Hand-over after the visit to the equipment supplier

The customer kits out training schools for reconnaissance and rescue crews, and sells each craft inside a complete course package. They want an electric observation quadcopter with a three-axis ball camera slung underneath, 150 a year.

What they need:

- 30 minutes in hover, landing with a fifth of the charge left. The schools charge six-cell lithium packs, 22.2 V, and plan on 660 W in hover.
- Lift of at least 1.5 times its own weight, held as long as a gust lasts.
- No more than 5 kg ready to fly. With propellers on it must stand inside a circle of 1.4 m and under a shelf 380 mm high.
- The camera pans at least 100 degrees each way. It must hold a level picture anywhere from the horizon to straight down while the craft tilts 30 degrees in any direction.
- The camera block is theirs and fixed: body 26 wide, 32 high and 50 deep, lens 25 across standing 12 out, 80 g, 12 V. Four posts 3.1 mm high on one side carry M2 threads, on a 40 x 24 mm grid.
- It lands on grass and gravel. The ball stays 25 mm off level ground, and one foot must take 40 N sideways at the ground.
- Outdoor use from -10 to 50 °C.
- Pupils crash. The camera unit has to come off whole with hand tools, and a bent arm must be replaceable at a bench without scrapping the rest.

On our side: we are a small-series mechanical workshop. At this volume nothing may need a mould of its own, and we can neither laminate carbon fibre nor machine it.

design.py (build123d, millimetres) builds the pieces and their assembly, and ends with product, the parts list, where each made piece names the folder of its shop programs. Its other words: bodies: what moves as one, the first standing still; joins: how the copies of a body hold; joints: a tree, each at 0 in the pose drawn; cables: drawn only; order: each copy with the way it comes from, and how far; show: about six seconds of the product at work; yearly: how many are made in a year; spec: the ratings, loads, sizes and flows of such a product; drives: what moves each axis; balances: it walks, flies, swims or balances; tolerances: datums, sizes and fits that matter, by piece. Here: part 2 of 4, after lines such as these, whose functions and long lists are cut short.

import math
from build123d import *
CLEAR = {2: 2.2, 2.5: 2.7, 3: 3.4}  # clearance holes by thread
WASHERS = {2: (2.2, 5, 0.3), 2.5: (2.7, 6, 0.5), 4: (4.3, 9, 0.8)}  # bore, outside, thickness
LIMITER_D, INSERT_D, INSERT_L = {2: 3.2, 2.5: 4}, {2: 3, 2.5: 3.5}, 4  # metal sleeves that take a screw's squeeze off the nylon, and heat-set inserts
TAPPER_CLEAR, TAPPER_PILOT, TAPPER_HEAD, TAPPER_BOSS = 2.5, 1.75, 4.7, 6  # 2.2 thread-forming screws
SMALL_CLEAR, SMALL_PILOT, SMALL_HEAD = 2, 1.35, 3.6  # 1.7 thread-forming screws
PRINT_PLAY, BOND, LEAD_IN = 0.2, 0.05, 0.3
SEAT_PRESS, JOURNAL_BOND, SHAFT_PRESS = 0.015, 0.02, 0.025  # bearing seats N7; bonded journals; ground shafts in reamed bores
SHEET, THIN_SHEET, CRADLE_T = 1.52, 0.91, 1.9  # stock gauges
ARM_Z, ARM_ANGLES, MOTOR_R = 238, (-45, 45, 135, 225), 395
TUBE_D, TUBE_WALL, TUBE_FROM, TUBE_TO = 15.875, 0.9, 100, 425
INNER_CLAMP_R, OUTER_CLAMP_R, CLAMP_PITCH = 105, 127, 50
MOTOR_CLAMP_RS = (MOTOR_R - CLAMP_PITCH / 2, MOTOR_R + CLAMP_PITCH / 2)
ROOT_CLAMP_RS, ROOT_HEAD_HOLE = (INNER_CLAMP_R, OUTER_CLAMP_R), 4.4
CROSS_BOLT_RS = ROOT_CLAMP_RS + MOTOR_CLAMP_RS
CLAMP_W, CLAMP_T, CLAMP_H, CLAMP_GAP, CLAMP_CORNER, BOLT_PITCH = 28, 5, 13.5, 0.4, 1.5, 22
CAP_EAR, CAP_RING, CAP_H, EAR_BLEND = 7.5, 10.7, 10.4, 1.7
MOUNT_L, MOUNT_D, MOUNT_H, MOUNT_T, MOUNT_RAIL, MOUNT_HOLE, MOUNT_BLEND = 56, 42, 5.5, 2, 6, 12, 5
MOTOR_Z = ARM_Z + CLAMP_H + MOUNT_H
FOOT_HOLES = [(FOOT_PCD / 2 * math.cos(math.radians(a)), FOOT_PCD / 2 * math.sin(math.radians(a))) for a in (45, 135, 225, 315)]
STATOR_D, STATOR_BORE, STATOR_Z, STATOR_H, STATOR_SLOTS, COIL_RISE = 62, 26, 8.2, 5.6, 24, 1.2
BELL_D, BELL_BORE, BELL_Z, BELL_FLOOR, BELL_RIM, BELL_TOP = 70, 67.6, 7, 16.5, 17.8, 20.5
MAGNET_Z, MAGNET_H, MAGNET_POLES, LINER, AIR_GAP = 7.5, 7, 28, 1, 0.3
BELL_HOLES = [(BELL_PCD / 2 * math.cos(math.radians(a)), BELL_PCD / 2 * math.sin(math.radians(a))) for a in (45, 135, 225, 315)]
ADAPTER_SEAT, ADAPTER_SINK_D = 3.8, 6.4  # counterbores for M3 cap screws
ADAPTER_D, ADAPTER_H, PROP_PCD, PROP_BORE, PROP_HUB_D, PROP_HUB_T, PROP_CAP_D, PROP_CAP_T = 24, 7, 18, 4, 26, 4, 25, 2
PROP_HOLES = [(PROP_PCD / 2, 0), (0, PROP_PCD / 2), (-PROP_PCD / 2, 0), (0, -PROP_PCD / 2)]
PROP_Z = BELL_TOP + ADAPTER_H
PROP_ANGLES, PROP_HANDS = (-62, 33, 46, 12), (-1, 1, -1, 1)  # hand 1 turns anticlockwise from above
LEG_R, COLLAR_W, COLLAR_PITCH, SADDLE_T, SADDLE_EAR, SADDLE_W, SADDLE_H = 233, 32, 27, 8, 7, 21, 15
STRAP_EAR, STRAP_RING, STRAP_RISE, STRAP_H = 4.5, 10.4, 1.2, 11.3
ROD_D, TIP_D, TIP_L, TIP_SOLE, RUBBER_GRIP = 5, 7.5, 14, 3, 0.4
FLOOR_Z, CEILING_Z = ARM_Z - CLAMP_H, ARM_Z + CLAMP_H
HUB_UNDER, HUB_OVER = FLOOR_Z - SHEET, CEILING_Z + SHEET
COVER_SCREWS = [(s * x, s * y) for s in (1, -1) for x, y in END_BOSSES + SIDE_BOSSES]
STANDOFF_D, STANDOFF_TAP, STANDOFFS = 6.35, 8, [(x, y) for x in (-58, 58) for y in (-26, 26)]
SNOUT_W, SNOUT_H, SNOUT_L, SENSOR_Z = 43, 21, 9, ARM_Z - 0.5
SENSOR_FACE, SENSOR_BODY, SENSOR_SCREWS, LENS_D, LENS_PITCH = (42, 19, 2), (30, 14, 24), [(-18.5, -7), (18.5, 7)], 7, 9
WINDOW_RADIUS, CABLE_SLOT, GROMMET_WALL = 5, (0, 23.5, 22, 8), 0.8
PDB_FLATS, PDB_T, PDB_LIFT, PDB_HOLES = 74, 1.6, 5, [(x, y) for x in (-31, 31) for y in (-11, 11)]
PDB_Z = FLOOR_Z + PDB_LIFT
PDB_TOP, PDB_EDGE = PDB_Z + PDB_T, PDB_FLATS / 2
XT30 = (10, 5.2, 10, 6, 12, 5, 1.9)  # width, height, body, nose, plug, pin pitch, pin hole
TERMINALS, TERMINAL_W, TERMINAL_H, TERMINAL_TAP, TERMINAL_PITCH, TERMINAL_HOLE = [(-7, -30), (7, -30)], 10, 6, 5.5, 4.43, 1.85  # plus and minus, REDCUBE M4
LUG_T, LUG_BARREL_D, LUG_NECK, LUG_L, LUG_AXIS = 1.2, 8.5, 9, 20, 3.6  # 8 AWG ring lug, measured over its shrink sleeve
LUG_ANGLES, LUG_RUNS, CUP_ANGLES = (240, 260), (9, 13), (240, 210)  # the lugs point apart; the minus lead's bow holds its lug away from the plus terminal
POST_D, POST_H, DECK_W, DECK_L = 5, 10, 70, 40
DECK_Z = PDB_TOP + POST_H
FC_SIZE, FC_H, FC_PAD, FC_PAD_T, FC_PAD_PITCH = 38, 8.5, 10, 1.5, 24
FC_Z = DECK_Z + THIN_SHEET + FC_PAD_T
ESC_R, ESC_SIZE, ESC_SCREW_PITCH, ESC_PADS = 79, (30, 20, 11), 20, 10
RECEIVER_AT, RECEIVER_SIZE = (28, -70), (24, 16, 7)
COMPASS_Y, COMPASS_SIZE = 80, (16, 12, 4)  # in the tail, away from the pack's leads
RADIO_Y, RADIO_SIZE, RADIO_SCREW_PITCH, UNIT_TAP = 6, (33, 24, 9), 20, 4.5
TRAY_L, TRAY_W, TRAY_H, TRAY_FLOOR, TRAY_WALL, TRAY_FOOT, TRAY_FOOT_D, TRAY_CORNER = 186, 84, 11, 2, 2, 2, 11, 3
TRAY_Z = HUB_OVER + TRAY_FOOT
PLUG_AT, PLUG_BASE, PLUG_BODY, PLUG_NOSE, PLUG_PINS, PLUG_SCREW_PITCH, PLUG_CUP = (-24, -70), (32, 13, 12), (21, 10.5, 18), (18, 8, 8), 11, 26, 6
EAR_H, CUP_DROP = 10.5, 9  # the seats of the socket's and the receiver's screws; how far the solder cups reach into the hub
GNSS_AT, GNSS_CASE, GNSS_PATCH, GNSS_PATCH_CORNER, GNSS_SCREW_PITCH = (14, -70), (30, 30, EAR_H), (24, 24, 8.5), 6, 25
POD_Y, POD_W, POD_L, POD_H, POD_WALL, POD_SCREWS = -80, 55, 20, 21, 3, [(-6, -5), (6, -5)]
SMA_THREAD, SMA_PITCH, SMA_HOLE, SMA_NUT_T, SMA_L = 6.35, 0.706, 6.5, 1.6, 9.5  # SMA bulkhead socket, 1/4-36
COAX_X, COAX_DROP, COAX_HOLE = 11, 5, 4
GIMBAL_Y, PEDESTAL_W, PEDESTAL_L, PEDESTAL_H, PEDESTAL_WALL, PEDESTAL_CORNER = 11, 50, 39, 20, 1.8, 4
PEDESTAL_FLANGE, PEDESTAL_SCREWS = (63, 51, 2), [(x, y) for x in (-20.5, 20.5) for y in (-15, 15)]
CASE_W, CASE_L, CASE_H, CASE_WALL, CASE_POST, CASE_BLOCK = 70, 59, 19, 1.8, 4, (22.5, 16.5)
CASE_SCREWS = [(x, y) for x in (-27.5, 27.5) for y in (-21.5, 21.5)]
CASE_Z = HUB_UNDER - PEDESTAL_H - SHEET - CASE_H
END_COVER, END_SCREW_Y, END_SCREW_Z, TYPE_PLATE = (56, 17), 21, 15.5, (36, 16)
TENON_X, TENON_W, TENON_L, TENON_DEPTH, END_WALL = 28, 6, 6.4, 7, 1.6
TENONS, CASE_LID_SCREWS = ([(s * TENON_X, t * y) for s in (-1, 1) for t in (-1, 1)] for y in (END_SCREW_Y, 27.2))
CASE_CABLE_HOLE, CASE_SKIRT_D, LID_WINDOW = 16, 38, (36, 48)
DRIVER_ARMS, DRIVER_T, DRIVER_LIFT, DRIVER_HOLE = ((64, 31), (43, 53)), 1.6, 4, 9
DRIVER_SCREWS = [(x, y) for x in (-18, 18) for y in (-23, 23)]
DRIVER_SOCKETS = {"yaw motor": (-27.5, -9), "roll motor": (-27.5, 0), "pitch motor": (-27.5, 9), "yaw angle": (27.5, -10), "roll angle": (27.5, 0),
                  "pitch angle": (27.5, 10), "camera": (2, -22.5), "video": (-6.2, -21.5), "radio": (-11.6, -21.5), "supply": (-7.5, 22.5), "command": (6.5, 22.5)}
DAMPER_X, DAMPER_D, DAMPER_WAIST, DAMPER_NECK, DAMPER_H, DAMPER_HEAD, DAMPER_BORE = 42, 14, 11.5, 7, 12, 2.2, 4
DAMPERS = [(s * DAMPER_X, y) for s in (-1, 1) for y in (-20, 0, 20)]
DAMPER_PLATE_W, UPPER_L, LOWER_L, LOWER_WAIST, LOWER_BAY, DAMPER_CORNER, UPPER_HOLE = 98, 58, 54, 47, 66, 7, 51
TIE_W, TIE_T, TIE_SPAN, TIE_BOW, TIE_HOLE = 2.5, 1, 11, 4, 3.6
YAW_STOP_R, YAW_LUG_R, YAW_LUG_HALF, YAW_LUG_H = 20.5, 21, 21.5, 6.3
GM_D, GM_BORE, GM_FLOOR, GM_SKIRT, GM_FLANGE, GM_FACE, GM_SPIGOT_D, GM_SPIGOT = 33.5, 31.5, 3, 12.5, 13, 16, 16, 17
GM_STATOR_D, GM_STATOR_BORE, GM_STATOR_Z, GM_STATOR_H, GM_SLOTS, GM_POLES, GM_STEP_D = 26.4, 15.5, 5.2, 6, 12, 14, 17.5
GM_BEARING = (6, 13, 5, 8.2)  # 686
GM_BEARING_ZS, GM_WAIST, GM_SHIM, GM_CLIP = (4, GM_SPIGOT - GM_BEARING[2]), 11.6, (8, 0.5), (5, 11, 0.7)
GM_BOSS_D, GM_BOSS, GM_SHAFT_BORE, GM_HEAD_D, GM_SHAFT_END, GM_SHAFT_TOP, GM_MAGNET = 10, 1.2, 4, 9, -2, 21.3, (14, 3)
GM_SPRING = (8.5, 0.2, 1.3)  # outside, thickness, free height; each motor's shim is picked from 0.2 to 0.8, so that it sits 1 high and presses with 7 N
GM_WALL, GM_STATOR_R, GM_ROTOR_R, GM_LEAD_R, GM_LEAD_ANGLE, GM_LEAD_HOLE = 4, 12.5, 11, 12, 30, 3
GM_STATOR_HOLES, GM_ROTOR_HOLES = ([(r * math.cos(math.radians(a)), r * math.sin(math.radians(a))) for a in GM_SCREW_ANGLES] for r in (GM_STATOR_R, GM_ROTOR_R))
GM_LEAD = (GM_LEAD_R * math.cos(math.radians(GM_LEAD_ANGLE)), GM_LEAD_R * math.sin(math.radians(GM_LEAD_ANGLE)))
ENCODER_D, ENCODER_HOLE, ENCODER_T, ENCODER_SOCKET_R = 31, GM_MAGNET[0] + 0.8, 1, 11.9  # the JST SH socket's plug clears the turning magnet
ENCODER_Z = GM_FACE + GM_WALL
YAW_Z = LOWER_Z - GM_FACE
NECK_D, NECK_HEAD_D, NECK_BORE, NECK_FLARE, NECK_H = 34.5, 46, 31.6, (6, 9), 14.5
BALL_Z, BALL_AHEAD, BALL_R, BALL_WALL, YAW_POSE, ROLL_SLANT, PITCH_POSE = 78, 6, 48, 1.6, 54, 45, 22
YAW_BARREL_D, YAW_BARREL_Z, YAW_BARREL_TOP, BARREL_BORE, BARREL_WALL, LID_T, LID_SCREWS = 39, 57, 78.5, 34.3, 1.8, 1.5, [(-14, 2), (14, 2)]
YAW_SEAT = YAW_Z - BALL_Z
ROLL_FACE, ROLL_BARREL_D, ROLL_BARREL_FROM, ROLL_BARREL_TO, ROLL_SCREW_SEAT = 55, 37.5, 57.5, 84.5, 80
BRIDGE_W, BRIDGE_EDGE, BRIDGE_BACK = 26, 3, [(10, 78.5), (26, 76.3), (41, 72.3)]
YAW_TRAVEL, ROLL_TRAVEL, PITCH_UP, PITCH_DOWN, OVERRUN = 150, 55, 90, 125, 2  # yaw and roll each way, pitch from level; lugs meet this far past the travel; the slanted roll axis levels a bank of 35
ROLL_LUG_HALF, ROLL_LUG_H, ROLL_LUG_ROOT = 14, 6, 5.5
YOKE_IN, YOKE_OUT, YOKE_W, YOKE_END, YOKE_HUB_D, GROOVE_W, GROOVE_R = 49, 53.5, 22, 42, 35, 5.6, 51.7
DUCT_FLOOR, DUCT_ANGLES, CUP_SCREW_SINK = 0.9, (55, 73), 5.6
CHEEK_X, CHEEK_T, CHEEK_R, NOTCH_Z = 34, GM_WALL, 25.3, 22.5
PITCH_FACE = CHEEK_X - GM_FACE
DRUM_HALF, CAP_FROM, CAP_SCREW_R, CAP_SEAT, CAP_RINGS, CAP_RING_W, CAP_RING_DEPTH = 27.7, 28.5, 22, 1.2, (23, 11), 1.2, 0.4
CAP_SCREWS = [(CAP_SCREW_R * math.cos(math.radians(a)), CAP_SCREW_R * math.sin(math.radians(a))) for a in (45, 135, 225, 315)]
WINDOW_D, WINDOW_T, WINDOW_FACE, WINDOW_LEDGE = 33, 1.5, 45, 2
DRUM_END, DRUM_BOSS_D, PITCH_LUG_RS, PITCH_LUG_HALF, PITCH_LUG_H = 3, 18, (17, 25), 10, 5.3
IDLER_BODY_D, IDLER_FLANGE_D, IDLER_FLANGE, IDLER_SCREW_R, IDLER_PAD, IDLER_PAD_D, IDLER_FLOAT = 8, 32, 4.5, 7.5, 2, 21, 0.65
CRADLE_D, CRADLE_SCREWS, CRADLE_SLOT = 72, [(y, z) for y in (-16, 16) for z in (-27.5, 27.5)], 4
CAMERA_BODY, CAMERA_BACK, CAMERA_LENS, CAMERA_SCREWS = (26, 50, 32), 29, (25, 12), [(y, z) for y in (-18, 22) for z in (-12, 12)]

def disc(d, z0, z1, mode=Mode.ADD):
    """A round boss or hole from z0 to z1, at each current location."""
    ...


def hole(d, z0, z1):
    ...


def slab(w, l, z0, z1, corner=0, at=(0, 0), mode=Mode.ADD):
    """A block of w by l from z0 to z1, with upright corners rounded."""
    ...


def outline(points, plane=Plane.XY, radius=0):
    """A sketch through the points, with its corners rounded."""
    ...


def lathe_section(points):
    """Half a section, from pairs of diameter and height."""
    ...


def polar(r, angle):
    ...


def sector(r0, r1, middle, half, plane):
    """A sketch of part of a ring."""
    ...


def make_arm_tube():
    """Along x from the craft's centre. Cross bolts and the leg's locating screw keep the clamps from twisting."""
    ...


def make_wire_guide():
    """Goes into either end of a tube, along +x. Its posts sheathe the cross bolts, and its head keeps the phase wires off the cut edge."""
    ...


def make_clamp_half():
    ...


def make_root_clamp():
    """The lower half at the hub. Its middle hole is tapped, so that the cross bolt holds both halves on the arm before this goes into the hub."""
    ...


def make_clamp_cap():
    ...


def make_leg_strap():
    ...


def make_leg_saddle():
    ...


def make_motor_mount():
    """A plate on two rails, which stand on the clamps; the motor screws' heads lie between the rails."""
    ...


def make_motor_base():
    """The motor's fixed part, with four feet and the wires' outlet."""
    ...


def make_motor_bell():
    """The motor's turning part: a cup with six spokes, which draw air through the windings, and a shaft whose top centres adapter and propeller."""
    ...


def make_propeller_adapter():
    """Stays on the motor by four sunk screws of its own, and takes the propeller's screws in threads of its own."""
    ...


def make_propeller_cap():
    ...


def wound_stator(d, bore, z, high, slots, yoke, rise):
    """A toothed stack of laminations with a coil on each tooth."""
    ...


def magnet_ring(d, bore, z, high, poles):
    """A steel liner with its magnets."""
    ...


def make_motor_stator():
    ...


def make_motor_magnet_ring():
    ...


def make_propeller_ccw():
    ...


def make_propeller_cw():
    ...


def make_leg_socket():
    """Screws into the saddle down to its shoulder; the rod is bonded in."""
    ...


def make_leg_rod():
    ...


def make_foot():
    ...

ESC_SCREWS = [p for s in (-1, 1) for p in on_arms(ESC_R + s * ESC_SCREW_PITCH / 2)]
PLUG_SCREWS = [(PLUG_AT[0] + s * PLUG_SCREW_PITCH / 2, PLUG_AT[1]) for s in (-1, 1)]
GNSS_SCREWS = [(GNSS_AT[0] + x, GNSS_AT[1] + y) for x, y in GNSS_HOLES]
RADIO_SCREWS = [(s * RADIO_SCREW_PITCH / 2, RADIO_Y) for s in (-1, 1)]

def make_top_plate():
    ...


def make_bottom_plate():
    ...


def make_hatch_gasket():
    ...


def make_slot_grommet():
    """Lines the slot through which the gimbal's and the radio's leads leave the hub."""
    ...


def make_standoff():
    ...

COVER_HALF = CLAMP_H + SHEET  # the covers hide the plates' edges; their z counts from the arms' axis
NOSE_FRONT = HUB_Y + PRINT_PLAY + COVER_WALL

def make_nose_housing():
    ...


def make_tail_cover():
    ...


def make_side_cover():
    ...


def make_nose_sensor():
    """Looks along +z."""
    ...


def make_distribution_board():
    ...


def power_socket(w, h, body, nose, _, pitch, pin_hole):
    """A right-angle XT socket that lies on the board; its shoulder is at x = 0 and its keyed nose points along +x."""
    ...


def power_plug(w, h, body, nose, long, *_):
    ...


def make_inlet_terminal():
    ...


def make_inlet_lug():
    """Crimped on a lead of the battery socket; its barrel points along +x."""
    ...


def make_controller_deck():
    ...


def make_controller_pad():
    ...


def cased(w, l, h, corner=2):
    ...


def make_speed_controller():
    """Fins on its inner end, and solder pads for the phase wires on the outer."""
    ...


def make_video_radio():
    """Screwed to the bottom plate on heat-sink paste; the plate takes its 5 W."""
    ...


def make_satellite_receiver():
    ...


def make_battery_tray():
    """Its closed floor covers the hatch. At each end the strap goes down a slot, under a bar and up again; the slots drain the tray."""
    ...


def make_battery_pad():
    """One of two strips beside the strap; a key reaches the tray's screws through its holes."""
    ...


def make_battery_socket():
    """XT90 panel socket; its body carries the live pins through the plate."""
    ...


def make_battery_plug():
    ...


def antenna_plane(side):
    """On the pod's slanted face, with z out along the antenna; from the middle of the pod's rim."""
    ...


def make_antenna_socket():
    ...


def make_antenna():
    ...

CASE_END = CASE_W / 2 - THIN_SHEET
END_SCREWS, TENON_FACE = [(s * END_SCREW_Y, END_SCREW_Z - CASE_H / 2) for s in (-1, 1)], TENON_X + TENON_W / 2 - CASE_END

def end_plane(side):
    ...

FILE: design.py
def make_gimbal_pedestal():
    """Open at both ends; houses the radio and the slack of the payload's three leads. Four tenons reach down into the controller case."""
    flange_w, flange_l, flange_t = PEDESTAL_FLANGE
    with BuildPart() as pedestal:
        slab(PEDESTAL_W, PEDESTAL_L, 0, PEDESTAL_H, PEDESTAL_CORNER)
        slab(flange_w, flange_l, 0, flange_t, PEDESTAL_CORNER)
        foot = [e for e in pedestal.edges() if abs(e.center().Z - flange_t) < 0.01 and abs(e.center().X) < PEDESTAL_W / 2 + 0.1 and abs(e.center().Y) < PEDESTAL_L / 2 + 0.1]
        chamfer(foot, 1.5)
        slab(PEDESTAL_W - 2 * PEDESTAL_WALL, PEDESTAL_L - 2 * PEDESTAL_WALL, 0, PEDESTAL_H, 2, mode=Mode.SUBTRACT)
        with Locations(*PEDESTAL_SCREWS):
            disc(TAPPER_BOSS + 1, 0, PEDESTAL_H)
            hole(TAPPER_PILOT, PEDESTAL_H - 10, PEDESTAL_H)
        for place in TENONS:
            slab(TENON_W, TENON_L, -SHEET - TENON_DEPTH, 0, 1, at=place)
        chamfer(pedestal.edges().group_by(Axis.Z)[0], 0.7)
        with Locations(*[Pos(0, 0, -SHEET - CASE_H) * end_plane(s).location for s in (-1, 1)]):
            with Locations(*END_SCREWS):
                hole(INSERT_D[2], TENON_FACE - TENON_W, TENON_FACE)
        slab(COAX_HOLE, 2 * PEDESTAL_WALL + 1, PEDESTAL_H - COAX_DROP - COAX_HOLE / 2, PEDESTAL_H, at=(-COAX_X, -PEDESTAL_L / 2), mode=Mode.SUBTRACT)
    return pedestal.part


def make_case_lid():
    with BuildPart() as lid:
        with BuildSketch():
            RectangleRounded(CASE_W, CASE_L, 2)
            RectangleRounded(*LID_WINDOW, WINDOW_RADIUS, mode=Mode.SUBTRACT)
            with Locations(*TENONS):
                RectangleRounded(TENON_W + 3 * PRINT_PLAY, TENON_L + 3 * PRINT_PLAY, 1, mode=Mode.SUBTRACT)
            with Locations(*CASE_LID_SCREWS):
                Circle(SMALL_CLEAR / 2, mode=Mode.SUBTRACT)
        extrude(amount=SHEET)
    return lid.part


def make_controller_case():
    """A tub with four corner blocks, which take the pedestal's tenons. Without the four screws in its ends, case and gimbal come off as one."""
    block_x, block_y = CASE_BLOCK
    with BuildPart() as case:
        slab(2 * CASE_END, CASE_L, 0, CASE_H, 1)
        slab(2 * block_x, CASE_L - 2 * CASE_WALL, CASE_WALL, CASE_H, mode=Mode.SUBTRACT)
        slab(2 * (CASE_END - END_WALL), 2 * block_y, CASE_WALL, CASE_H, mode=Mode.SUBTRACT)
        disc(CASE_SKIRT_D, -CASE_POST, 0)  # reaches into the neck, which is free to sway round it
        hole(CASE_SKIRT_D - 2 * CASE_WALL, -CASE_POST, 0)
        hole(CASE_CABLE_HOLE, 0, CASE_WALL)
        with Locations(*CASE_SCREWS):
            disc(TAPPER_BOSS + 1, -CASE_POST, 0)
            hole(INSERT_D[2.5], -CASE_POST, INSERT_L + 2 - CASE_POST)
        with Locations(*DRIVER_SCREWS):
            disc(TAPPER_BOSS - 1, CASE_WALL, DRIVER_LIFT)
            hole(SMALL_PILOT, 0, DRIVER_LIFT)
        for s in (-1, 1):  # ribs that back the board's sockets
            slab(CASE_WALL, 2 * block_y, CASE_WALL, DRIVER_LIFT, at=(s * DRIVER_SOCKETS["roll angle"][0], 0))
        for place in TENONS:
            slab(TENON_W + 2 * PRINT_PLAY, TENON_L + 2 * PRINT_PLAY, CASE_H - TENON_DEPTH - 0.5, CASE_H, 1, at=place, mode=Mode.SUBTRACT)
        with Locations(*CASE_LID_SCREWS):
            hole(SMALL_PILOT, CASE_H - 5, CASE_H)
        with Locations(end_plane(-1), end_plane(1)):
            with Locations(*END_SCREWS):
                hole(CLEAR[2] + PRINT_PLAY, TENON_FACE, 0)
    return case.part


def make_case_end_cover():
    with BuildPart() as cover:
        slab(*END_COVER, 0, THIN_SHEET, 1)
        with Locations(*END_SCREWS):
            hole(CLEAR[2] + PRINT_PLAY, 0, THIN_SHEET)
    return cover.part


def make_type_plate():
    with BuildPart() as plate:
        slab(*TYPE_PLATE, 0, THIN_SHEET, 1)
    return plate.part


def make_gimbal_board():
    with BuildPart() as board:
        with BuildSketch() as plan:
            for w, l in DRIVER_ARMS:
                Rectangle(w, l)
            fillet(plan.vertices(), 1)
            Circle(DRIVER_HOLE / 2, mode=Mode.SUBTRACT)
            with Locations(*DRIVER_SCREWS):
                Circle(CLEAR[2] / 2, mode=Mode.SUBTRACT)
        extrude(amount=DRIVER_T)
    return board.part


def make_upper_damper_plate():
    with BuildPart() as plate:
        with BuildSketch():
            RectangleRounded(DAMPER_PLATE_W, UPPER_L, DAMPER_CORNER)
            Circle(UPPER_HOLE / 2, mode=Mode.SUBTRACT)
            with Locations(*DAMPERS):
                Circle(DAMPER_NECK / 2, mode=Mode.SUBTRACT)
            with Locations(*CASE_SCREWS):
                Circle(CLEAR[2.5] / 2 + 0.1, mode=Mode.SUBTRACT)
            with GridLocations(2 * (DAMPER_X - TIE_SPAN), 0, 2, 1):
                Circle(TIE_HOLE / 2, mode=Mode.SUBTRACT)
        extrude(amount=SHEET)
    return plate.part


def make_lower_damper_plate():
    with BuildPart() as plate:
        with BuildSketch():
            RectangleRounded(DAMPER_PLATE_W, LOWER_L, DAMPER_CORNER)
            with GridLocations(0, LOWER_WAIST + 20, 1, 2):
                RectangleRounded(LOWER_BAY, 20, DAMPER_CORNER, mode=Mode.SUBTRACT)
            with GridLocations(54, 0, 2, 1):
                RectangleRounded(12, 32, 4, mode=Mode.SUBTRACT)
            Circle(GM_SPIGOT_D / 2 + 0.1, mode=Mode.SUBTRACT)
            for d, places in ((DAMPER_NECK, DAMPERS), (CLEAR[2], GM_STATOR_HOLES), (GM_LEAD_HOLE, [GM_LEAD]), (CLEAR[2.5], [(0, -YAW_STOP_R)])):
                with Locations(*places):
                    Circle(d / 2, mode=Mode.SUBTRACT)
        extrude(amount=SHEET)
    return plate.part


def make_damper():
    """A ribbed rubber bellows with a button at each end."""
    ribs = [(DAMPER_WAIST if k % 2 else DAMPER_D, DAMPER_H * k / 8) for k in range(9)]
    end = [(DAMPER_BORE, -SHEET - DAMPER_HEAD), (DAMPER_D - 2, -SHEET - DAMPER_HEAD), (DAMPER_D - 0.5, -SHEET - 1), (DAMPER_D - 0.5, -SHEET), (DAMPER_NECK, -SHEET), (DAMPER_NECK, 0)]
    with BuildPart() as damper:
        revolve(lathe_section(end + ribs + [(d, DAMPER_H - z) for d, z in end[::-1]]), Axis.Z)
    return damper.part


def make_safety_tie():
    """A slack loop through a damper and both plates, which catches the gimbal if the dampers pull out."""
    low, top, back = -SHEET - DAMPER_HEAD - TIE_T, DAMPER_H + SHEET + DAMPER_HEAD + TIE_T, -TIE_SPAN - TIE_T / 2
    with BuildPart() as tie:
        with BuildSketch(Plane.XZ):
            add(outline([(TIE_T / 2, low), (TIE_T / 2, top), (back, top), (back, DAMPER_H - 1), (back - TIE_BOW, DAMPER_H / 2), (back, 1), (back, low)], radius=1.5 * TIE_T))
            offset(amount=-TIE_T, mode=Mode.SUBTRACT)
        extrude(amount=TIE_W / 2, both=True)
    return tie.part


def stator_seat_holes(z0, z1):
    """What a wall that carries a gimbal motor has: the pilot, three bonded sleeves for the screws, and the way for the phase wires."""
    hole(GM_SPIGOT_D + PRINT_PLAY, z0, z1)
    with Locations(*GM_STATOR_HOLES):
        hole(LIMITER_D[2] + PRINT_PLAY, z0, z1)
    with Locations(GM_LEAD):
        hole(GM_LEAD_HOLE + 2 * PRINT_PLAY, z0, z1)


def rotor_seat_holes(z0, z1):
    hole(GM_BOSS_D + PRINT_PLAY, z0, z1)
    with Locations(*GM_ROTOR_HOLES):
        hole(LIMITER_D[2] + PRINT_PLAY, z0, z1)


def make_yaw_neck():
    """Stands on the lower damper plate and houses the yaw encoder."""
    floor, (low, high) = GM_WALL - SHEET, NECK_FLARE
    inner = NECK_HEAD_D - (NECK_D - NECK_BORE)
    with BuildPart() as neck:
        revolve(lathe_section([(0, 0), (NECK_D, 0), (NECK_D, low), (NECK_HEAD_D, high), (NECK_HEAD_D, NECK_H), (inner, NECK_H), (inner, high + 1),
                               (NECK_BORE, low + 1), (NECK_BORE, floor), (0, floor)]), Axis.Z)
        stator_seat_holes(0, floor)
    return neck.part


# ================================================================ gimbal motor
GM_SEAT, GM_TUBE_D = GM_BEARING[1] - SEAT_PRESS, GM_STATOR_BORE - BOND
GM_LOWER, GM_UPPER = GM_BEARING_ZS
GM_HUB_OUTSIDE = [(GM_TUBE_D - 0.4, GM_LOWER), (GM_TUBE_D, GM_LOWER + 0.4), (GM_TUBE_D, GM_STATOR_Z + GM_STATOR_H), (GM_STEP_D, GM_STATOR_Z + GM_STATOR_H),
                  (GM_STEP_D, GM_FLANGE), (GM_D, GM_FLANGE), (GM_D, GM_FACE - 0.4), (GM_D - 0.8, GM_FACE), (GM_SPIGOT_D, GM_FACE),
                  (GM_SPIGOT_D, GM_SPIGOT - 0.3), (GM_SPIGOT_D - 0.6, GM_SPIGOT)]
GM_HUB_INSIDE = [(GM_SEAT + 0.6, GM_SPIGOT), (GM_SEAT, GM_SPIGOT - 0.3), (GM_SEAT, GM_UPPER), (GM_WAIST, GM_UPPER), (GM_WAIST, GM_LOWER + GM_BEARING[2]),
                 (GM_SEAT, GM_LOWER + GM_BEARING[2]), (GM_SEAT, GM_LOWER + 0.3), (GM_SEAT + 0.6, GM_LOWER)]
GM_CUP_OUTSIDE = [(GM_BOSS_D - 2 * LEAD_IN, -GM_BOSS), (GM_BOSS_D, LEAD_IN - GM_BOSS), (GM_BOSS_D, 0), (GM_D - 0.8, 0), (GM_D, 0.4), (GM_D, GM_SKIRT)]
GM_CUP_INSIDE = [(GM_BORE + 0.4, GM_SKIRT), (GM_BORE, GM_SKIRT - 0.3), (GM_BORE, GM_FLOOR + 1.5), (GM_BORE - 1.6, GM_FLOOR + 1.5), (GM_BORE - 1.6, GM_FLOOR),
                 (GM_BEARING[0], GM_FLOOR), (GM_BEARING[0], LEAD_IN - GM_BOSS), (GM_BEARING[0] + 2 * LEAD_IN, -GM_BOSS)]
GM_GROOVE, GM_JOURNAL = GM_SPIGOT + GM_SHIM[1], GM_BEARING[0] - JOURNAL_BOND
GM_SHAFT_OUTSIDE = [(GM_HEAD_D - 0.6, GM_SHAFT_END), (GM_HEAD_D, GM_SHAFT_END + 0.3), (GM_HEAD_D, -GM_BOSS), (GM_BEARING[0] + SHAFT_PRESS, -GM_BOSS), (GM_BEARING[0] + SHAFT_PRESS, GM_FLOOR),
                    (GM_JOURNAL, GM_FLOOR), (GM_JOURNAL, GM_SHAFT_TOP - 0.3), (GM_JOURNAL - 0.4, GM_SHAFT_TOP)]


def make_gimbal_hub():
    with BuildPart() as hub:
        revolve(lathe_section(GM_HUB_OUTSIDE + GM_HUB_INSIDE), Axis.Z)
        with Locations(*GM_STATOR_HOLES):
            hole(2, GM_FLANGE, GM_FACE)
        with Locations(GM_LEAD):
            hole(GM_LEAD_HOLE, GM_FLANGE, GM_FACE)
    return hub.part


def make_gimbal_rotor_cup():
    """Its boss holds the shaft square and centres the link that the motor turns."""
    with BuildPart() as cup:
        revolve(lathe_section(GM_CUP_OUTSIDE + GM_CUP_INSIDE), Axis.Z)
        with Locations(*GM_ROTOR_HOLES):
            hole(2, 0, GM_FLOOR)
    return cup.part


def make_gimbal_shaft():
    """Hollow for the cables; pressed into the cup up to its head."""
    with BuildPart() as shaft:
        revolve(lathe_section([(GM_SHAFT_BORE, GM_SHAFT_END), *GM_SHAFT_OUTSIDE, (GM_SHAFT_BORE, GM_SHAFT_TOP)]), Axis.Z)
        with BuildSketch(Plane.XY.offset(GM_GROOVE)):
            Circle(GM_HEAD_D / 2)
            Circle(GM_CLIP[0] / 2, mode=Mode.SUBTRACT)
        extrude(amount=GM_CLIP[2] + 0.05, mode=Mode.SUBTRACT)
    return shaft.part


def make_gimbal_spring_washer():
    """Preloads the two bearings against the clip while their inner rings are bonded to the shaft, so that the axis has no play."""
    d, thick, free = GM_SPRING
    with BuildPart() as washer:
        with BuildSketch(Plane.XZ):
            with BuildLine():
                arcs = [ThreePointArc((-d / 2, z), (0, z + free - thick), (d / 2, z)) for z in (0, thick)]
                Line(arcs[0] @ 0, arcs[1] @ 0)
                Line(arcs[0] @ 1, arcs[1] @ 1)
            make_face()
        extrude(amount=d, both=True)
        disc(d - 0.02, -1, 2 * free, Mode.INTERSECT)
        hole(GM_BEARING[0] + 0.1, -1, 2 * free)
    return washer.part


def make_gimbal_stator():
    return wound_stator(GM_STATOR_D, GM_STATOR_BORE, GM_STATOR_Z, GM_STATOR_H, GM_SLOTS, 1.3, COIL_RISE)


def make_gimbal_magnet_ring():
    return magnet_ring(GM_BORE - BOND, GM_STATOR_D + 2 * AIR_GAP, GM_FLOOR + 1.5, MAGNET_H, GM_POLES)


def make_encoder_board():
    with BuildPart() as board:
        with BuildSketch():
            Circle(ENCODER_D / 2)
            Circle(ENCODER_HOLE / 2, mode=Mode.SUBTRACT)
            with Locations(*GM_STATOR_HOLES):
                Circle(CLEAR[2] / 2, mode=Mode.SUBTRACT)
            with Locations(GM_LEAD):
                Circle(GM_LEAD_HOLE / 2, mode=Mode.SUBTRACT)
        extrude(amount=ENCODER_T)
    return board.part


# ================================================================ gimbal arm, yoke and ball
ROLL_AXES = Pos(0, -BALL_AHEAD, 0) * Rot(-ROLL_SLANT, 0, 0)  # z up and back along the roll axis, x along the pitch axis
ROLL_MOTOR = Pos(0, 0, ROLL_FACE) * Rot(0, 0, 180)
PITCH_MOTOR = Plane.YZ.offset(PITCH_FACE).location
LID_SEAT = 2  # depth of the yaw cover's screw heads


def bridge(inset):
    """The hollow beam between the arm's two barrels."""
    back = [(y, z - inset) for y, z in BRIDGE_BACK]
    low = YAW_BARREL_Z + inset
    with BuildPart() as beam:
        with BuildSketch(Plane.YZ):
            with BuildLine():
                ThreePointArc(*back)
                Polyline(back[-1], (back[-1][0], low), (back[0][0], low), back[0])
            make_face()
        extrude(amount=BRIDGE_W / 2 - inset, both=True)
        fillet(beam.edges().filter_by(GeomType.CIRCLE), BRIDGE_EDGE - inset)
    return beam.part


def make_gimbal_arm():
    """The yaw barrel hangs on the yaw rotor; the slanted barrel holds the roll motor."""
    floor, wall_top = YAW_SEAT - GM_FLOOR, ROLL_FACE + ENCODER_Z
    with BuildPart() as way:
        add(bridge(BARREL_WALL))
        with Locations(ROLL_AXES):
            disc(ROLL_BARREL_D, 0, wall_top, Mode.SUBTRACT)
            disc(4 * ROLL_BARREL_D, ROLL_BARREL_TO - LID_T, 2 * ROLL_BARREL_TO, Mode.SUBTRACT)
        disc(YAW_BARREL_D, floor, 2 * YAW_BARREL_TOP, Mode.SUBTRACT)
    with BuildPart() as arm:
        add(bridge(0))
        with Locations(ROLL_AXES):
            disc(4 * ROLL_BARREL_D, ROLL_BARREL_TO, 2 * ROLL_BARREL_TO, Mode.SUBTRACT)
            with Locations(Pos(0, 0, ROLL_BARREL_FROM)):
                add(roll_barrel())
        disc(YAW_BARREL_D, YAW_BARREL_Z, YAW_BARREL_TOP)
        extrude(sector(BARREL_BORE / 2, YAW_LUG_R, 90, YAW_LUG_HALF, Plane.XY.offset(YAW_BARREL_TOP - 2.5)), YAW_LUG_H + 2.5)
        hole(BARREL_BORE, YAW_SEAT, YAW_BARREL_TOP + YAW_LUG_H)
        hole(YAW_BARREL_D - 2 * BARREL_WALL, YAW_BARREL_Z, floor)
        add(way.part, mode=Mode.SUBTRACT)
        rotor_seat_holes(floor, YAW_SEAT)
        with Locations(*LID_SCREWS):
            disc(TAPPER_BOSS + 2, YAW_BARREL_Z + LID_SEAT + LID_T, floor)
            hole(TAPPER_PILOT, YAW_BARREL_Z, floor)
        with Locations(ROLL_AXES):
            hole(BARREL_BORE, ROLL_FACE, ROLL_FACE + GM_FACE)
            hole(BARREL_BORE - 1, wall_top, ROLL_BARREL_TO + 1)
            with Locations(ROLL_MOTOR):
                stator_seat_holes(GM_FACE, ENCODER_Z)
        notch = sector(BARREL_BORE / 2 - 1, ROLL_BARREL_D, 90, ROLL_TRAVEL + OVERRUN + ROLL_LUG_HALF, Plane(ROLL_AXES).offset(ROLL_FACE))
        extrude(notch, ROLL_LUG_H + 0.5, mode=Mode.SUBTRACT)
    return arm.part


def roll_barrel():
    long = ROLL_BARREL_TO - ROLL_BARREL_FROM
    with BuildPart() as barrel:
        disc(ROLL_BARREL_D, 0, long)
        chamfer(barrel.edges().sort_by(Axis.Z)[-1], 1)
    return barrel.part


def make_yaw_cover():
    with BuildPart() as cover:
        disc(YAW_BARREL_D - 2 * BARREL_WALL - 2 * PRINT_PLAY, 0, LID_T)
        with Locations(*LID_SCREWS):
            disc(TAPPER_BOSS + 0.6, 0, LID_SEAT + LID_T)
            hole(TAPPER_HEAD, 0, LID_SEAT)
            hole(TAPPER_CLEAR, 0, LID_SEAT + LID_T)
    return cover.part


def make_roll_cover():
    """Stands on the encoder board; the motor's three screws hold both. z counts from the rotor's face."""
    top, seat = ROLL_BARREL_TO - ROLL_FACE, ROLL_SCREW_SEAT - ROLL_FACE
    with BuildPart() as cover:
        disc(BARREL_BORE - 1 - 2 * PRINT_PLAY, top - LID_T, top)
        with Locations(*GM_STATOR_HOLES):
            disc(TAPPER_BOSS + 0.2, ENCODER_Z + ENCODER_T, top)
            hole(4.4, seat, top)
            hole(LIMITER_D[2] + PRINT_PLAY, ENCODER_Z, top)
    return cover.part


def drum_room():
    """What the yoke leaves free between its cheeks, in front view."""
    x = CAP_FROM + 0.5
    z = math.sqrt(YOKE_IN ** 2 - x ** 2)
    down = [(x, z), (x, CHEEK_R + 6), (CHEEK_X, CHEEK_R + 1), (CHEEK_X, 0)]
    with BuildSketch(Plane.XZ) as room:
        with BuildLine():
            Polyline(*down, *[(-x, z) for x, z in down[::-1]])
            ThreePointArc((-x, z), (0, YOKE_IN), (x, z))
        make_face()
    return room.sketch


def make_yoke():
    """Carries the pitch motor on its +x cheek and the idler on the other. The drum slides in from -z. A closed duct takes the leads over the drum."""
    outer = CHEEK_X + CHEEK_T
    band = [(outer, NOTCH_Z - 4), (outer, NOTCH_Z), (outer + 3.7, NOTCH_Z), (outer + 2.3, 30), polar(YOKE_OUT + 0.2, 90 - YOKE_END), (outer, YOKE_OUT + 1)]
    groove = [(0, 40), (0, GROOVE_R), *[polar(GROOVE_R, a) for a in range(84, 53, -6)], (37, 31.5), (outer + 2, NOTCH_Z - 0.5), (outer + 2, NOTCH_Z - 3), (CHEEK_X - 1, NOTCH_Z), (20, 35)]
    with BuildPart() as yoke:
        extrude(outline(band + [(-x, z) for x, z in band[::-1]], Plane.XZ), YOKE_W / 2, both=True)
        Sphere(YOKE_OUT, rotation=(90, 0, -90), mode=Mode.INTERSECT)
        disc(YOKE_HUB_D, YOKE_IN - 1.5, ROLL_FACE)
        extrude(sector(BARREL_BORE / 2, ROLL_BARREL_D / 2 + 0.5, 90, ROLL_LUG_HALF, Plane.XY.offset(ROLL_FACE - ROLL_LUG_ROOT)), ROLL_LUG_H + ROLL_LUG_ROOT)
        extrude(drum_room(), YOKE_W, both=True, mode=Mode.SUBTRACT)
        with Locations(Plane.YZ):
            disc(2 * CHEEK_R, CHEEK_X, outer)
            disc(2 * CHEEK_R, -outer, -CHEEK_X)
            disc(IDLER_PAD_D, -CHEEK_X, IDLER_PAD - CHEEK_X)
            with Locations(*CAP_SCREWS):
                hole(SMALL_PILOT, -outer, outer)
            hole(IDLER_BODY_D + 2 * IDLER_FLOAT, -outer, IDLER_PAD - CHEEK_X)
            with GridLocations(2 * IDLER_SCREW_R, 0, 2, 1):
                hole(TAPPER_PILOT, -outer, IDLER_PAD - CHEEK_X)
        extrude(sector(*PITCH_LUG_RS, 90, PITCH_LUG_HALF, Plane.YZ.offset(-CHEEK_X)), PITCH_LUG_H)
        with Locations(PITCH_MOTOR):
            stator_seat_holes(GM_FACE, ENCODER_Z)
        slab(2 * CHEEK_T, GM_SPIGOT_D + PRINT_PLAY, -CHEEK_R, 0, at=(CHEEK_X + CHEEK_T / 2, 0), mode=Mode.SUBTRACT)
        with Locations(ROLL_MOTOR):
            rotor_seat_holes(YOKE_IN - ROLL_FACE - 3, 0)
            with Locations(*GM_ROTOR_HOLES):
                hole(CUP_SCREW_SINK, YOKE_IN - ROLL_FACE - 3, -GM_FLOOR)
        extrude(outline(groove, Plane.XZ), GROOVE_W / 2, both=True, mode=Mode.SUBTRACT)
        extrude(sector(YOKE_IN, YOKE_IN + DUCT_FLOOR, sum(DUCT_ANGLES) / 2, (DUCT_ANGLES[1] - DUCT_ANGLES[0]) / 2, Plane.XZ), GROOVE_W / 2, both=True)
    return yoke.part


def make_side_cap():
    """z along the pitch axis from the ball's centre; the notch at +y lets the yoke in."""
    seat = CHEEK_X + CHEEK_T
    with BuildPart() as room:
        Sphere(BALL_R - BALL_WALL)
        with Locations(*CAP_SCREWS):
            hole(TAPPER_BOSS, seat, BALL_R)
    with BuildPart() as rings:
        for d in CAP_RINGS:
            disc(d, seat, BALL_R + 1)
            hole(d - 2 * CAP_RING_W, seat, BALL_R + 1)
        Sphere(BALL_R - CAP_RING_DEPTH, mode=Mode.SUBTRACT)
    with BuildPart() as cap:
        Sphere(BALL_R)
        split(bisect_by=Plane.XY.offset(CAP_FROM))
        add(room.part, mode=Mode.SUBTRACT)
        add(rings.part, mode=Mode.SUBTRACT)
        slab(YOKE_W + 3 * PRINT_PLAY, BALL_R, CAP_FROM, BALL_R, at=(0, NOTCH_Z - PRINT_PLAY + BALL_R / 2), mode=Mode.SUBTRACT)
        with Locations(*CAP_SCREWS):
            hole(SMALL_CLEAR, seat, BALL_R)
            hole(SMALL_HEAD, seat + CAP_SEAT, BALL_R)
    return cap.part


CRADLE_X = PITCH_FACE - CRADLE_T
IDLER_X = 1 - DRUM_HALF  # outer face of the idler bearing


def make_camera_drum():
    """The ball's middle, about x, with the window toward -y. Closed at the idler's side; the camera goes in from the other."""
    seat = WINDOW_FACE - WINDOW_T
    with BuildPart() as room:
        Sphere(BALL_R - BALL_WALL, rotation=(0, 90, 0))
        split(bisect_by=Plane.YZ.offset(DRUM_END - DRUM_HALF))
        with Locations(Plane.XZ):
            hole(WINDOW_D + 2 * BALL_WALL, seat - BALL_WALL, BALL_R)
        with BuildSketch(Plane.YZ.offset(CRADLE_X)):
            for y, z in CRADLE_SCREWS:
                SlotCenterPoint((1.4 * y, 1.4 * z), (y, z), TAPPER_BOSS)
        extrude(amount=-8, mode=Mode.SUBTRACT)
        with Locations(Plane.YZ):
            hole(DRUM_BOSS_D, -DRUM_HALF, IDLER_X + GM_BEARING[2] + 1.2)
    with BuildPart() as drum:
        Sphere(BALL_R, rotation=(0, 90, 0))
        Box(2 * DRUM_HALF, 3 * BALL_R, 3 * BALL_R, mode=Mode.INTERSECT)
        add(room.part, mode=Mode.SUBTRACT)
        with Locations(Plane.XZ):
            hole(WINDOW_D + 2 * PRINT_PLAY, seat, BALL_R + 1)
            hole(WINDOW_D - 2 * WINDOW_LEDGE, 30, BALL_R)
        with Locations(Plane.YZ):
            hole(GM_BEARING[1] + BOND, -DRUM_HALF, IDLER_X + GM_BEARING[2])
            hole(GM_WAIST, -DRUM_HALF, 0)
            with Locations(*CRADLE_SCREWS):
                hole(TAPPER_PILOT, CRADLE_X - 8, CRADLE_X)
        for s, travel in ((-1, PITCH_DOWN), (1, PITCH_UP)):  # two lugs, which meet the one on the yoke's cheek
            middle = 90 - ROLL_SLANT + s * (travel + OVERRUN + 2 * PITCH_LUG_HALF)
            extrude(sector(*PITCH_LUG_RS, middle, PITCH_LUG_HALF, Plane.YZ.offset(-DRUM_HALF)), PITCH_LUG_H, dir=(-1, 0, 0))
    return drum.part


def make_camera_cradle():
    """Sits between the pitch rotor and the camera, which slides in the slots to balance."""
    with BuildPart() as cradle:
        with BuildSketch():
            Circle(CRADLE_D / 2)
            Circle(GM_BOSS_D / 2 + 0.1, mode=Mode.SUBTRACT)
            for d, places in ((CLEAR[2], GM_ROTOR_HOLES), (TAPPER_CLEAR, CRADLE_SCREWS), (12, [(0, 26), (0, -26), (-27.5, 0), (27.5, 0)])):
                with Locations(*places):
                    Circle(d / 2, mode=Mode.SUBTRACT)
            with Locations(*CAMERA_SCREWS):
                SlotCenterToCenter(CRADLE_SLOT, CLEAR[2], mode=Mode.SUBTRACT)
        extrude(amount=CRADLE_T)
    return cradle.part


IDLER_NECK = CHEEK_X + CHEEK_T + IDLER_X  # from the flange to the bearing

IDLER_OUTSIDE = [(IDLER_FLANGE_D, -IDLER_FLANGE), (IDLER_FLANGE_D, 0), (IDLER_BODY_D, 0), (IDLER_BODY_D, IDLER_NECK - 0.5), (GM_JOURNAL, IDLER_NECK - 0.5),
                 (GM_JOURNAL, IDLER_NECK + GM_BEARING[2]), (GM_BEARING[0] - 1, IDLER_NECK + GM_BEARING[2] + 0.8)]


def make_idler_pin():
    """Floats in the cheek until the drum's bearing has lined it up; then its screws are tightened. Its flange balances the pitch motor about the roll axis."""
    with BuildPart() as pin:
        revolve(lathe_section([(0, -IDLER_FLANGE), *IDLER_OUTSIDE, (0, IDLER_OUTSIDE[-1][1])]), Axis.Z)
        with GridLocations(2 * IDLER_SCREW_R, 0, 2, 1):
            hole(CLEAR[2] + 2 * IDLER_FLOAT, -IDLER_FLANGE, 0)
    return pin.part


def make_camera():
    wide, long, high = CAMERA_BODY
    front = long - CAMERA_BACK
    with BuildPart() as camera:
        slab(wide, long, -high / 2, high / 2, 1.5, at=(0, CAMERA_BACK - long / 2))
        with Locations(Plane.XZ):
            disc(CAMERA_LENS[0], front, front + CAMERA_LENS[1])
            hole(CAMERA_LENS[0] - 4, front + CAMERA_LENS[1] - 1, front + CAMERA_LENS[1])
        with Locations(Plane.YZ):
            with Locations(*CAMERA_SCREWS):
                disc(5, wide / 2, CRADLE_X)
                hole(2, CRADLE_X - 4.5, CRADLE_X)
    return camera.part


# ================================================================ standard parts
def ring(bore, d, high):
    with BuildPart() as part:
        disc(d, 0, high)
        if bore:
            hole(bore, 0, high)
    return part.part


def limiter(d, long):
    return ring(CLEAR[d], LIMITER_D[d], long)


def heat_set_insert(d):
    with BuildPart() as part:
        disc(INSERT_D[d], -INSERT_L, 0)
        hole(d, -INSERT_L, 0)
    return part.part


def screw(d, long, head, high, top, drive, point=0):
    """Head of that diameter and height, narrowing to top; drive: a hexagon's flats, or 0 for a cross."""
    tip = [(0, -long), (0.4, -long), (d, point - long)] if point else [(0, -long), (0.76 * d, -long), (d, 0.12 * d - long)]
    crown = [(head, 0.9 * high), (top, high)] if top > 0.8 * head else [(head, 0.25 * high), (0.85 * head, 0.65 * high), (top, high)]
    with BuildPart() as part:
        revolve(lathe_section(tip + [(d, 0), (head, 0), *crown, (0, high)]), Axis.Z)
        with BuildSketch(Plane.XY.offset(high)):
            if drive:
                RegularPolygon(drive / 2, 6, major_radius=False)
            else:
                Rectangle(0.5 * head, 0.12 * head)
                Rectangle(0.12 * head, 0.5 * head)
        extrude(amount=-0.55 * high, mode=Mode.SUBTRACT)
    return part.part


def button_screw(d, long):
    return screw(d, long, *{2.5: (4.7, 1.4, 2.2, 1.5), 4: (7.6, 2.2, 3.6, 2.5)}[d])


def cap_screw(d, long):
    return screw(d, long, *{2: (3.8, 2, 3.5, 1.5), 2.5: (4.5, 2.5, 4.1, 2), 3: (5.5, 3, 5, 2.5)}[d])


def pan_screw(long):
    return screw(2, long, 4, 1.6, 2.4, 0)


def tapping_screw(d, long):
    return screw(d, long, *{1.7: (3.2, 1.41, 2.2), 2.2: (4.2, 1.83, 2.8)}[d], 0, 0.8 * d)


def nut(d, flats, high):
    with BuildPart() as part:
        with BuildSketch():
            RegularPolygon(flats / 2, 6, major_radius=False)
            Circle(d / 2, mode=Mode.SUBTRACT)
        extrude(amount=high)
    return part.part


def lock_nut(d, flats, high, overall):
    with BuildPart() as part:
        add(nut(d, flats, high))
        disc(0.9 * flats, high, overall)
        hole(d, high, overall)
    return part.part


def inner_ring(bore, d, wide, race):
    return ring(bore, race, wide)


def outer_ring(bore, d, wide, race):
    """With its balls and shields, which lie below the faces."""
    gap, rim = race + 0.2, 0.8 * d
    with BuildPart() as part:
        revolve(lathe_section([(rim, 0), (d, 0), (d, wide), (rim, wide), (rim, wide - 0.3), (gap, wide - 0.3), (gap, 0.3), (rim, 0.3)]), Axis.Z)
    return part.part


def e_clip(groove, d, thick):
    with BuildPart() as part:
        with BuildSketch():
            Circle(d / 2)
            Circle(groove / 2, mode=Mode.SUBTRACT)
            Rectangle(d, 0.82 * groove, align=(Align.MIN, Align.CENTER), mode=Mode.SUBTRACT)
        extrude(amount=thick)
    return part.part


# ================================================================ places
FLIP = Rot(180, 0, 0)
ARMS = [Rot(0, 0, a) * Pos(0, 0, ARM_Z) for a in ARM_ANGLES]
MOTORS = [Rot(0, 0, a) * Pos(MOTOR_R, 0, MOTOR_Z) for a in ARM_ANGLES]
ROTORS = [Pos(m.position) * Rot(0, 0, a) for m, a in zip(MOTORS, PROP_ANGLES)]
LEGS = [arm * Pos(LEG_R, 0, 0) for arm in ARMS]
SOCKETS = [Rot(0, 0, a) * Pos(PDB_EDGE, 0, PDB_TOP) for a in ARM_ANGLES]
LUGS = [Pos(*p, PDB_TOP + TERMINAL_H) * Rot(0, 0, a) for p, a in zip(TERMINALS, LUG_ANGLES)]
SENSOR = Pos(0, -NOSE_FRONT - SNOUT_L, SENSOR_Z) * Rot(90, 0, 0)
POD = Pos(0, POD_Y, HUB_UNDER)
ANTENNAS = [POD * antenna_plane(s).location for s in (-1, 1)]
CASE = Pos(0, GIMBAL_Y, CASE_Z)
END_COVERS = [CASE * end_plane(s).location for s in (-1, 1)]
YAW = Pos(0, GIMBAL_Y, BALL_Z) * Rot(0, 0, YAW_POSE)
ROLL = YAW * ROLL_AXES
PITCH = YAW * Pos(0, -BALL_AHEAD, 0) * Rot(PITCH_POSE, 0, 0)
GM_STATORS = [Pos(0, GIMBAL_Y, YAW_Z), YAW * ROLL_AXES * ROLL_MOTOR, ROLL * PITCH_MOTOR]
GM_ROTORS = [YAW * Pos(0, 0, YAW_SEAT), ROLL * ROLL_MOTOR, PITCH * PITCH_MOTOR]
CAPS = [ROLL * Rot(0, 0, a) * Plane.YZ.location for a in (0, 180)]
IDLER = ROLL * Plane.YZ.offset(-CHEEK_X - CHEEK_T).location
CRADLE = PITCH * Plane.YZ.offset(CRADLE_X).location
SIDES = (-BOLT_PITCH / 2, BOLT_PITCH / 2)
MOUNT_TOP = CLAMP_H + MOUNT_H

if __name__ == "__main__":
    half, cap, tube, mount = make_clamp_half(), make_clamp_cap(), make_arm_tube(), make_motor_mount()
    base, bell, stator, magnets, root_clamp, guide = make_motor_base(), make_motor_bell(), make_motor_stator(), make_motor_magnet_ring(), make_root_clamp(), make_wire_guide()
    adapter, prop_cap, prop_cw, prop_ccw = make_propeller_adapter(), make_propeller_cap(), make_propeller_cw(), make_propeller_ccw()
    saddle, strap, socket, rod, foot = make_leg_saddle(), make_leg_strap(), make_leg_socket(), make_leg_rod(), make_foot()
    side_cover, standoff, esc, pad, damper = make_side_cover(), make_standoff(), make_speed_controller(), make_controller_pad(), make_damper()
    gm_hub, gm_cup, gm_shaft, gm_stator, gm_magnets = make_gimbal_hub(), make_gimbal_rotor_cup(), make_gimbal_shaft(), make_gimbal_stator(), make_gimbal_magnet_ring()
    encoder, side_cap, end_cover, antenna, sma = make_encoder_board(), make_side_cap(), make_case_end_cover(), make_antenna(), make_antenna_socket()
    button = {long: button_screw(2.5, long) for long in (5, 6, 8, 10, 12, 16)}
    bolt, long_bolt, terminal_screw = cap_screw(2.5, 35), cap_screw(2.5, 40), button_screw(4, 6)
    pan = {long: pan_screw(long) for long in (5, 6, 8, 12)}
    cross_bolt, root_cross_bolt, pilot_bolt, motor_screw, prop_screw = cap_screw(2, 40), cap_screw(2, 35), cap_screw(2, 30), cap_screw(3, 8), cap_screw(3, 12)
    long_tapper, short_tapper, small_tapper = tapping_screw(2.2, 9.5), tapping_screw(2.2, 6.5), tapping_screw(1.7, 5)
    clamp_nut, cross_nut = lock_nut(2.5, 5, 2, 2.75), lock_nut(2, 4, 1.6, 2.2)
    sma_nut, spacer, post = nut(SMA_THREAD, 8, SMA_NUT_T), nut(2.5, POST_D, PDB_LIFT), nut(2.5, POST_D, POST_H)
    washer, insert = {d: ring(*sizes) for d, sizes in WASHERS.items()}, {d: heat_set_insert(d) for d in INSERT_D}
    tray_limiter, cup_limiter, neck_limiter, wall_limiter = limiter(2.5, TRAY_FOOT), limiter(2, GM_FLOOR), limiter(2, GM_WALL - SHEET), limiter(2, GM_WALL)
    gm_inner, gm_outer, gm_shim = inner_ring(*GM_BEARING), outer_ring(*GM_BEARING), ring(GM_BEARING[0] + 0.1, *GM_SHIM)
    clip, gm_magnet, xt30_socket, xt30_plug = e_clip(*GM_CLIP), ring(GM_BEARING[0] + BOND, *GM_MAGNET), power_socket(*XT30), power_plug(*XT30)
    gm_spring, tie, terminal, lug, battery_pad = make_gimbal_spring_washer(), make_safety_tie(), make_inlet_terminal(), make_inlet_lug(), make_battery_pad()
    sleeve = ring(GM_LEAD_HOLE - 1, GM_LEAD_HOLE - BOND, ENCODER_Z + ENCODER_T - GM_FLANGE)
    assembly = Compound(children=[
        Pos(0, 0, HUB_UNDER) * make_bottom_plate(),  # Bottom plate-1
        Pos(*CABLE_SLOT[:2], HUB_UNDER) * make_slot_grommet(),  # Slot grommet-1
        Pos(0, 0, CEILING_Z) * make_top_plate(),  # Top plate-1
        Pos(0, 0, ARM_Z) * make_nose_housing(),  # Nose housing-1
        Pos(0, 0, ARM_Z) * Rot(0, 0, 180) * make_tail_cover(),  # Tail cover-1
        *[Pos(0, 0, ARM_Z) * Rot(0, 0, a) * side_cover for a in (0, 180)],  # Side cover
        *[Pos(*p, z) * turn * long_tapper for z, turn in ((HUB_UNDER, FLIP), (HUB_OVER, Rot())) for p in COVER_SCREWS],  # Cover screw
        *[Pos(*p, FLOOR_Z) * standoff for p in STANDOFFS],  # Standoff
        *[Pos(*p, HUB_UNDER) * FLIP * button[8] for p in STANDOFFS],  # Standoff screw
        SENSOR * make_nose_sensor(),  # Nose sensor-1
        *[SENSOR * Pos(*p, SENSOR_FACE[2]) * short_tapper for p in SENSOR_SCREWS],  # Sensor screw
        *[arm * tube for arm in ARMS],  # Arm tube
        *[arm * Pos(r, 0, 0) * Rot(0, a, 0) * guide for arm in ARMS for r, a in ((TUBE_FROM, 0), (TUBE_TO, 180))],  # Wire guide
        *[arm * Pos(r, 0, 0) * FLIP * root_clamp for arm in ARMS for r in ROOT_CLAMP_RS],  # Root clamp
        *[arm * Pos(r, 0, 0) * half for arm in ARMS for r in CROSS_BOLT_RS],  # Clamp half
        *[arm * Pos(r, 0, 0) * FLIP * cap for arm in ARMS for r in MOTOR_CLAMP_RS],  # Clamp cap
        *[arm * Pos(INNER_CLAMP_R, y, -COVER_HALF) * FLIP * bolt for arm in ARMS for y in SIDES],  # Clamp bolt
        *[arm * Pos(OUTER_CLAMP_R, y, COVER_HALF) * bolt for arm in ARMS for y in SIDES],  # Clamp bolt
        *[arm * Pos(r, y, MOUNT_TOP) * bolt for arm in ARMS[1:3] for r in MOTOR_CLAMP_RS for y in SIDES],  # Clamp bolt
        *[arm * Pos(r, y, MOUNT_TOP) * long_bolt for arm in ARMS[::3] for r in MOTOR_CLAMP_RS for y in SIDES],  # Long clamp bolt
        *[arm * Pos(INNER_CLAMP_R, y, COVER_HALF) * clamp_nut for arm in ARMS for y in SIDES],  # Clamp nut
        *[arm * Pos(OUTER_CLAMP_R, y, -COVER_HALF) * FLIP * clamp_nut for arm in ARMS for y in SIDES],  # Clamp nut
        *[arm * Pos(r, y, -CAP_EAR) * FLIP * clamp_nut for arm in ARMS for r in MOTOR_CLAMP_RS for y in SIDES],  # Clamp nut
        *[arm * Pos(INNER_CLAMP_R, 0, CLAMP_H) * pilot_bolt for arm in ARMS],  # Pilot bolt
        *[arm * Pos(OUTER_CLAMP_R, 0, CLAMP_H) * root_cross_bolt for arm in ARMS],  # Root cross bolt
        *[arm * Pos(r, 0, MOUNT_TOP) * cross_bolt for arm in ARMS for r in MOTOR_CLAMP_RS],  # Cross bolt
        *[arm * Pos(OUTER_CLAMP_R, 0, -COVER_HALF) * FLIP * cross_nut for arm in ARMS],  # Cross nut
        *[arm * Pos(r, 0, -CAP_H) * FLIP * cross_nut for arm in ARMS for r in MOTOR_CLAMP_RS],  # Cross nut
        *[arm * Pos(MOTOR_R, 0, CLAMP_H) * mount for arm in ARMS],  # Motor mount
        *[m * base for m in MOTORS],  # Motor base
        *[m * Pos(*p, -MOUNT_T) * FLIP * motor_screw for m in MOTORS for p in FOOT_HOLES],  # Motor screw
        *[m * stator for m in MOTORS],  # Motor stator
        *[m * bell for m in ROTORS],  # Motor bell
        *[m * magnets for m in ROTORS],  # Motor magnet ring
        *[m * Pos(0, 0, BELL_TOP) * adapter for m in ROTORS],  # Propeller adapter
        *[m * Pos(*p, BELL_TOP + ADAPTER_SEAT) * motor_screw for m in ROTORS for p in BELL_HOLES],  # Adapter screw
        *[m * Pos(0, 0, PROP_Z + PROP_HUB_T / 2) * prop_cw for m in ROTORS[::2]],  # Propeller CW
        *[m * Pos(0, 0, PROP_Z + PROP_HUB_T / 2) * prop_ccw for m in ROTORS[1::2]],  # Propeller CCW
        *[m * Pos(0, 0, PROP_Z + PROP_HUB_T) * prop_cap for m in ROTORS],  # Propeller cap
        *[m * Pos(*p, PROP_Z + PROP_HUB_T + PROP_CAP_T) * prop_screw for m in ROTORS for p in PROP_HOLES],  # Propeller screw
        *[leg * FLIP * saddle for leg in LEGS],  # Leg saddle
        *[leg * strap for leg in LEGS],  # Leg strap
        *[leg * Pos(0, s * COLLAR_PITCH / 2, STRAP_EAR) * button[10] for leg in LEGS for s in (-1, 1)],  # Leg screw
        *[leg * Pos(0, 0, STRAP_H) * button[5] for leg in LEGS],  # Locating screw
        *[leg * Pos(0, 0, -SADDLE_H) * socket for leg in LEGS],  # Leg socket
        *[leg * Pos(0, 0, TIP_SOLE - ARM_Z) * rod for leg in LEGS],  # Leg rod
        *[leg * Pos(0, 0, -ARM_Z) * foot for leg in LEGS],  # Foot
        *[Pos(*p, HUB_UNDER) * FLIP * button[12] for p in PDB_HOLES],  # Board screw
        *[Pos(*p, FLOOR_Z) * spacer for p in PDB_HOLES],  # Board spacer
        Pos(0, 0, PDB_Z) * make_distribution_board(),  # Distribution board-1
        *[s * xt30_socket for s in SOCKETS],  # Motor supply socket
        *[s * xt30_plug for s in SOCKETS],  # Motor supply plug
        *[Pos(*p, PDB_TOP) * terminal for p in TERMINALS],  # Inlet terminal
        *[place * lug for place in LUGS],  # Inlet lug
        *[place * Pos(0, 0, LUG_T) * washer[4] for place in LUGS],  # Terminal washer
        *[place * Pos(0, 0, LUG_T + WASHERS[4][2]) * terminal_screw for place in LUGS],  # Terminal screw
        *[Pos(*p, PDB_TOP) * post for p in PDB_HOLES],  # Deck post
        Pos(0, 0, DECK_Z) * make_controller_deck(),  # Controller deck-1
        *[Pos(*p, DECK_Z + THIN_SHEET) * button[6] for p in PDB_HOLES],  # Deck screw
        *[Pos(0, 0, FC_Z - FC_PAD_T) * p * pad for p in GridLocations(FC_PAD_PITCH, FC_PAD_PITCH, 2, 2)],  # Controller pad
        Pos(0, 0, FC_Z) * cased(FC_SIZE, FC_SIZE, FC_H),  # Flight controller-1
        *[Rot(0, 0, a) * Pos(ESC_R, 0, FLOOR_Z) * esc for a in ARM_ANGLES],  # Speed controller
        *[Pos(*p, HUB_UNDER) * FLIP * pan[5] for p in ESC_SCREWS],  # Speed controller screw
        Pos(*RECEIVER_AT, FLOOR_Z) * cased(*RECEIVER_SIZE),  # Control receiver-1
        Pos(0, COMPASS_Y, FLOOR_Z) * cased(*COMPASS_SIZE),  # Compass-1
        Pos(0, RADIO_Y, HUB_UNDER) * FLIP * make_video_radio(),  # Video radio-1
        *[Pos(*p, FLOOR_Z) * pan[5] for p in RADIO_SCREWS],  # Radio screw
        Pos(*GNSS_AT, HUB_OVER) * make_satellite_receiver(),  # Satellite receiver-1
        *[Pos(*p, HUB_OVER + EAR_H) * button[16] for p in GNSS_SCREWS],  # Receiver screw
        Pos(*PLUG_AT, HUB_OVER) * make_battery_socket(),  # Battery socket-1
        *[Pos(*p, HUB_OVER + EAR_H) * button[16] for p in PLUG_SCREWS],  # Socket screw
        *[Pos(*p, CEILING_Z) * FLIP * clamp_nut for p in GNSS_SCREWS + PLUG_SCREWS],  # Top plate nut
        Pos(*PLUG_AT, HUB_OVER + PLUG_BASE[2]) * make_battery_plug(),  # Battery plug-1
        Pos(0, 0, HUB_OVER) * make_hatch_gasket(),  # Hatch gasket-1
        Pos(0, 0, TRAY_Z) * make_battery_tray(),  # Battery tray-1
        *[Pos(*p, HUB_OVER) * tray_limiter for p in STANDOFFS],  # Tray sleeve
        *[Pos(*p, TRAY_Z) * washer[2.5] for p in STANDOFFS],  # Tray washer
        *[Pos(*p, TRAY_Z + WASHERS[2.5][2]) * button[10] for p in STANDOFFS],  # Tray screw
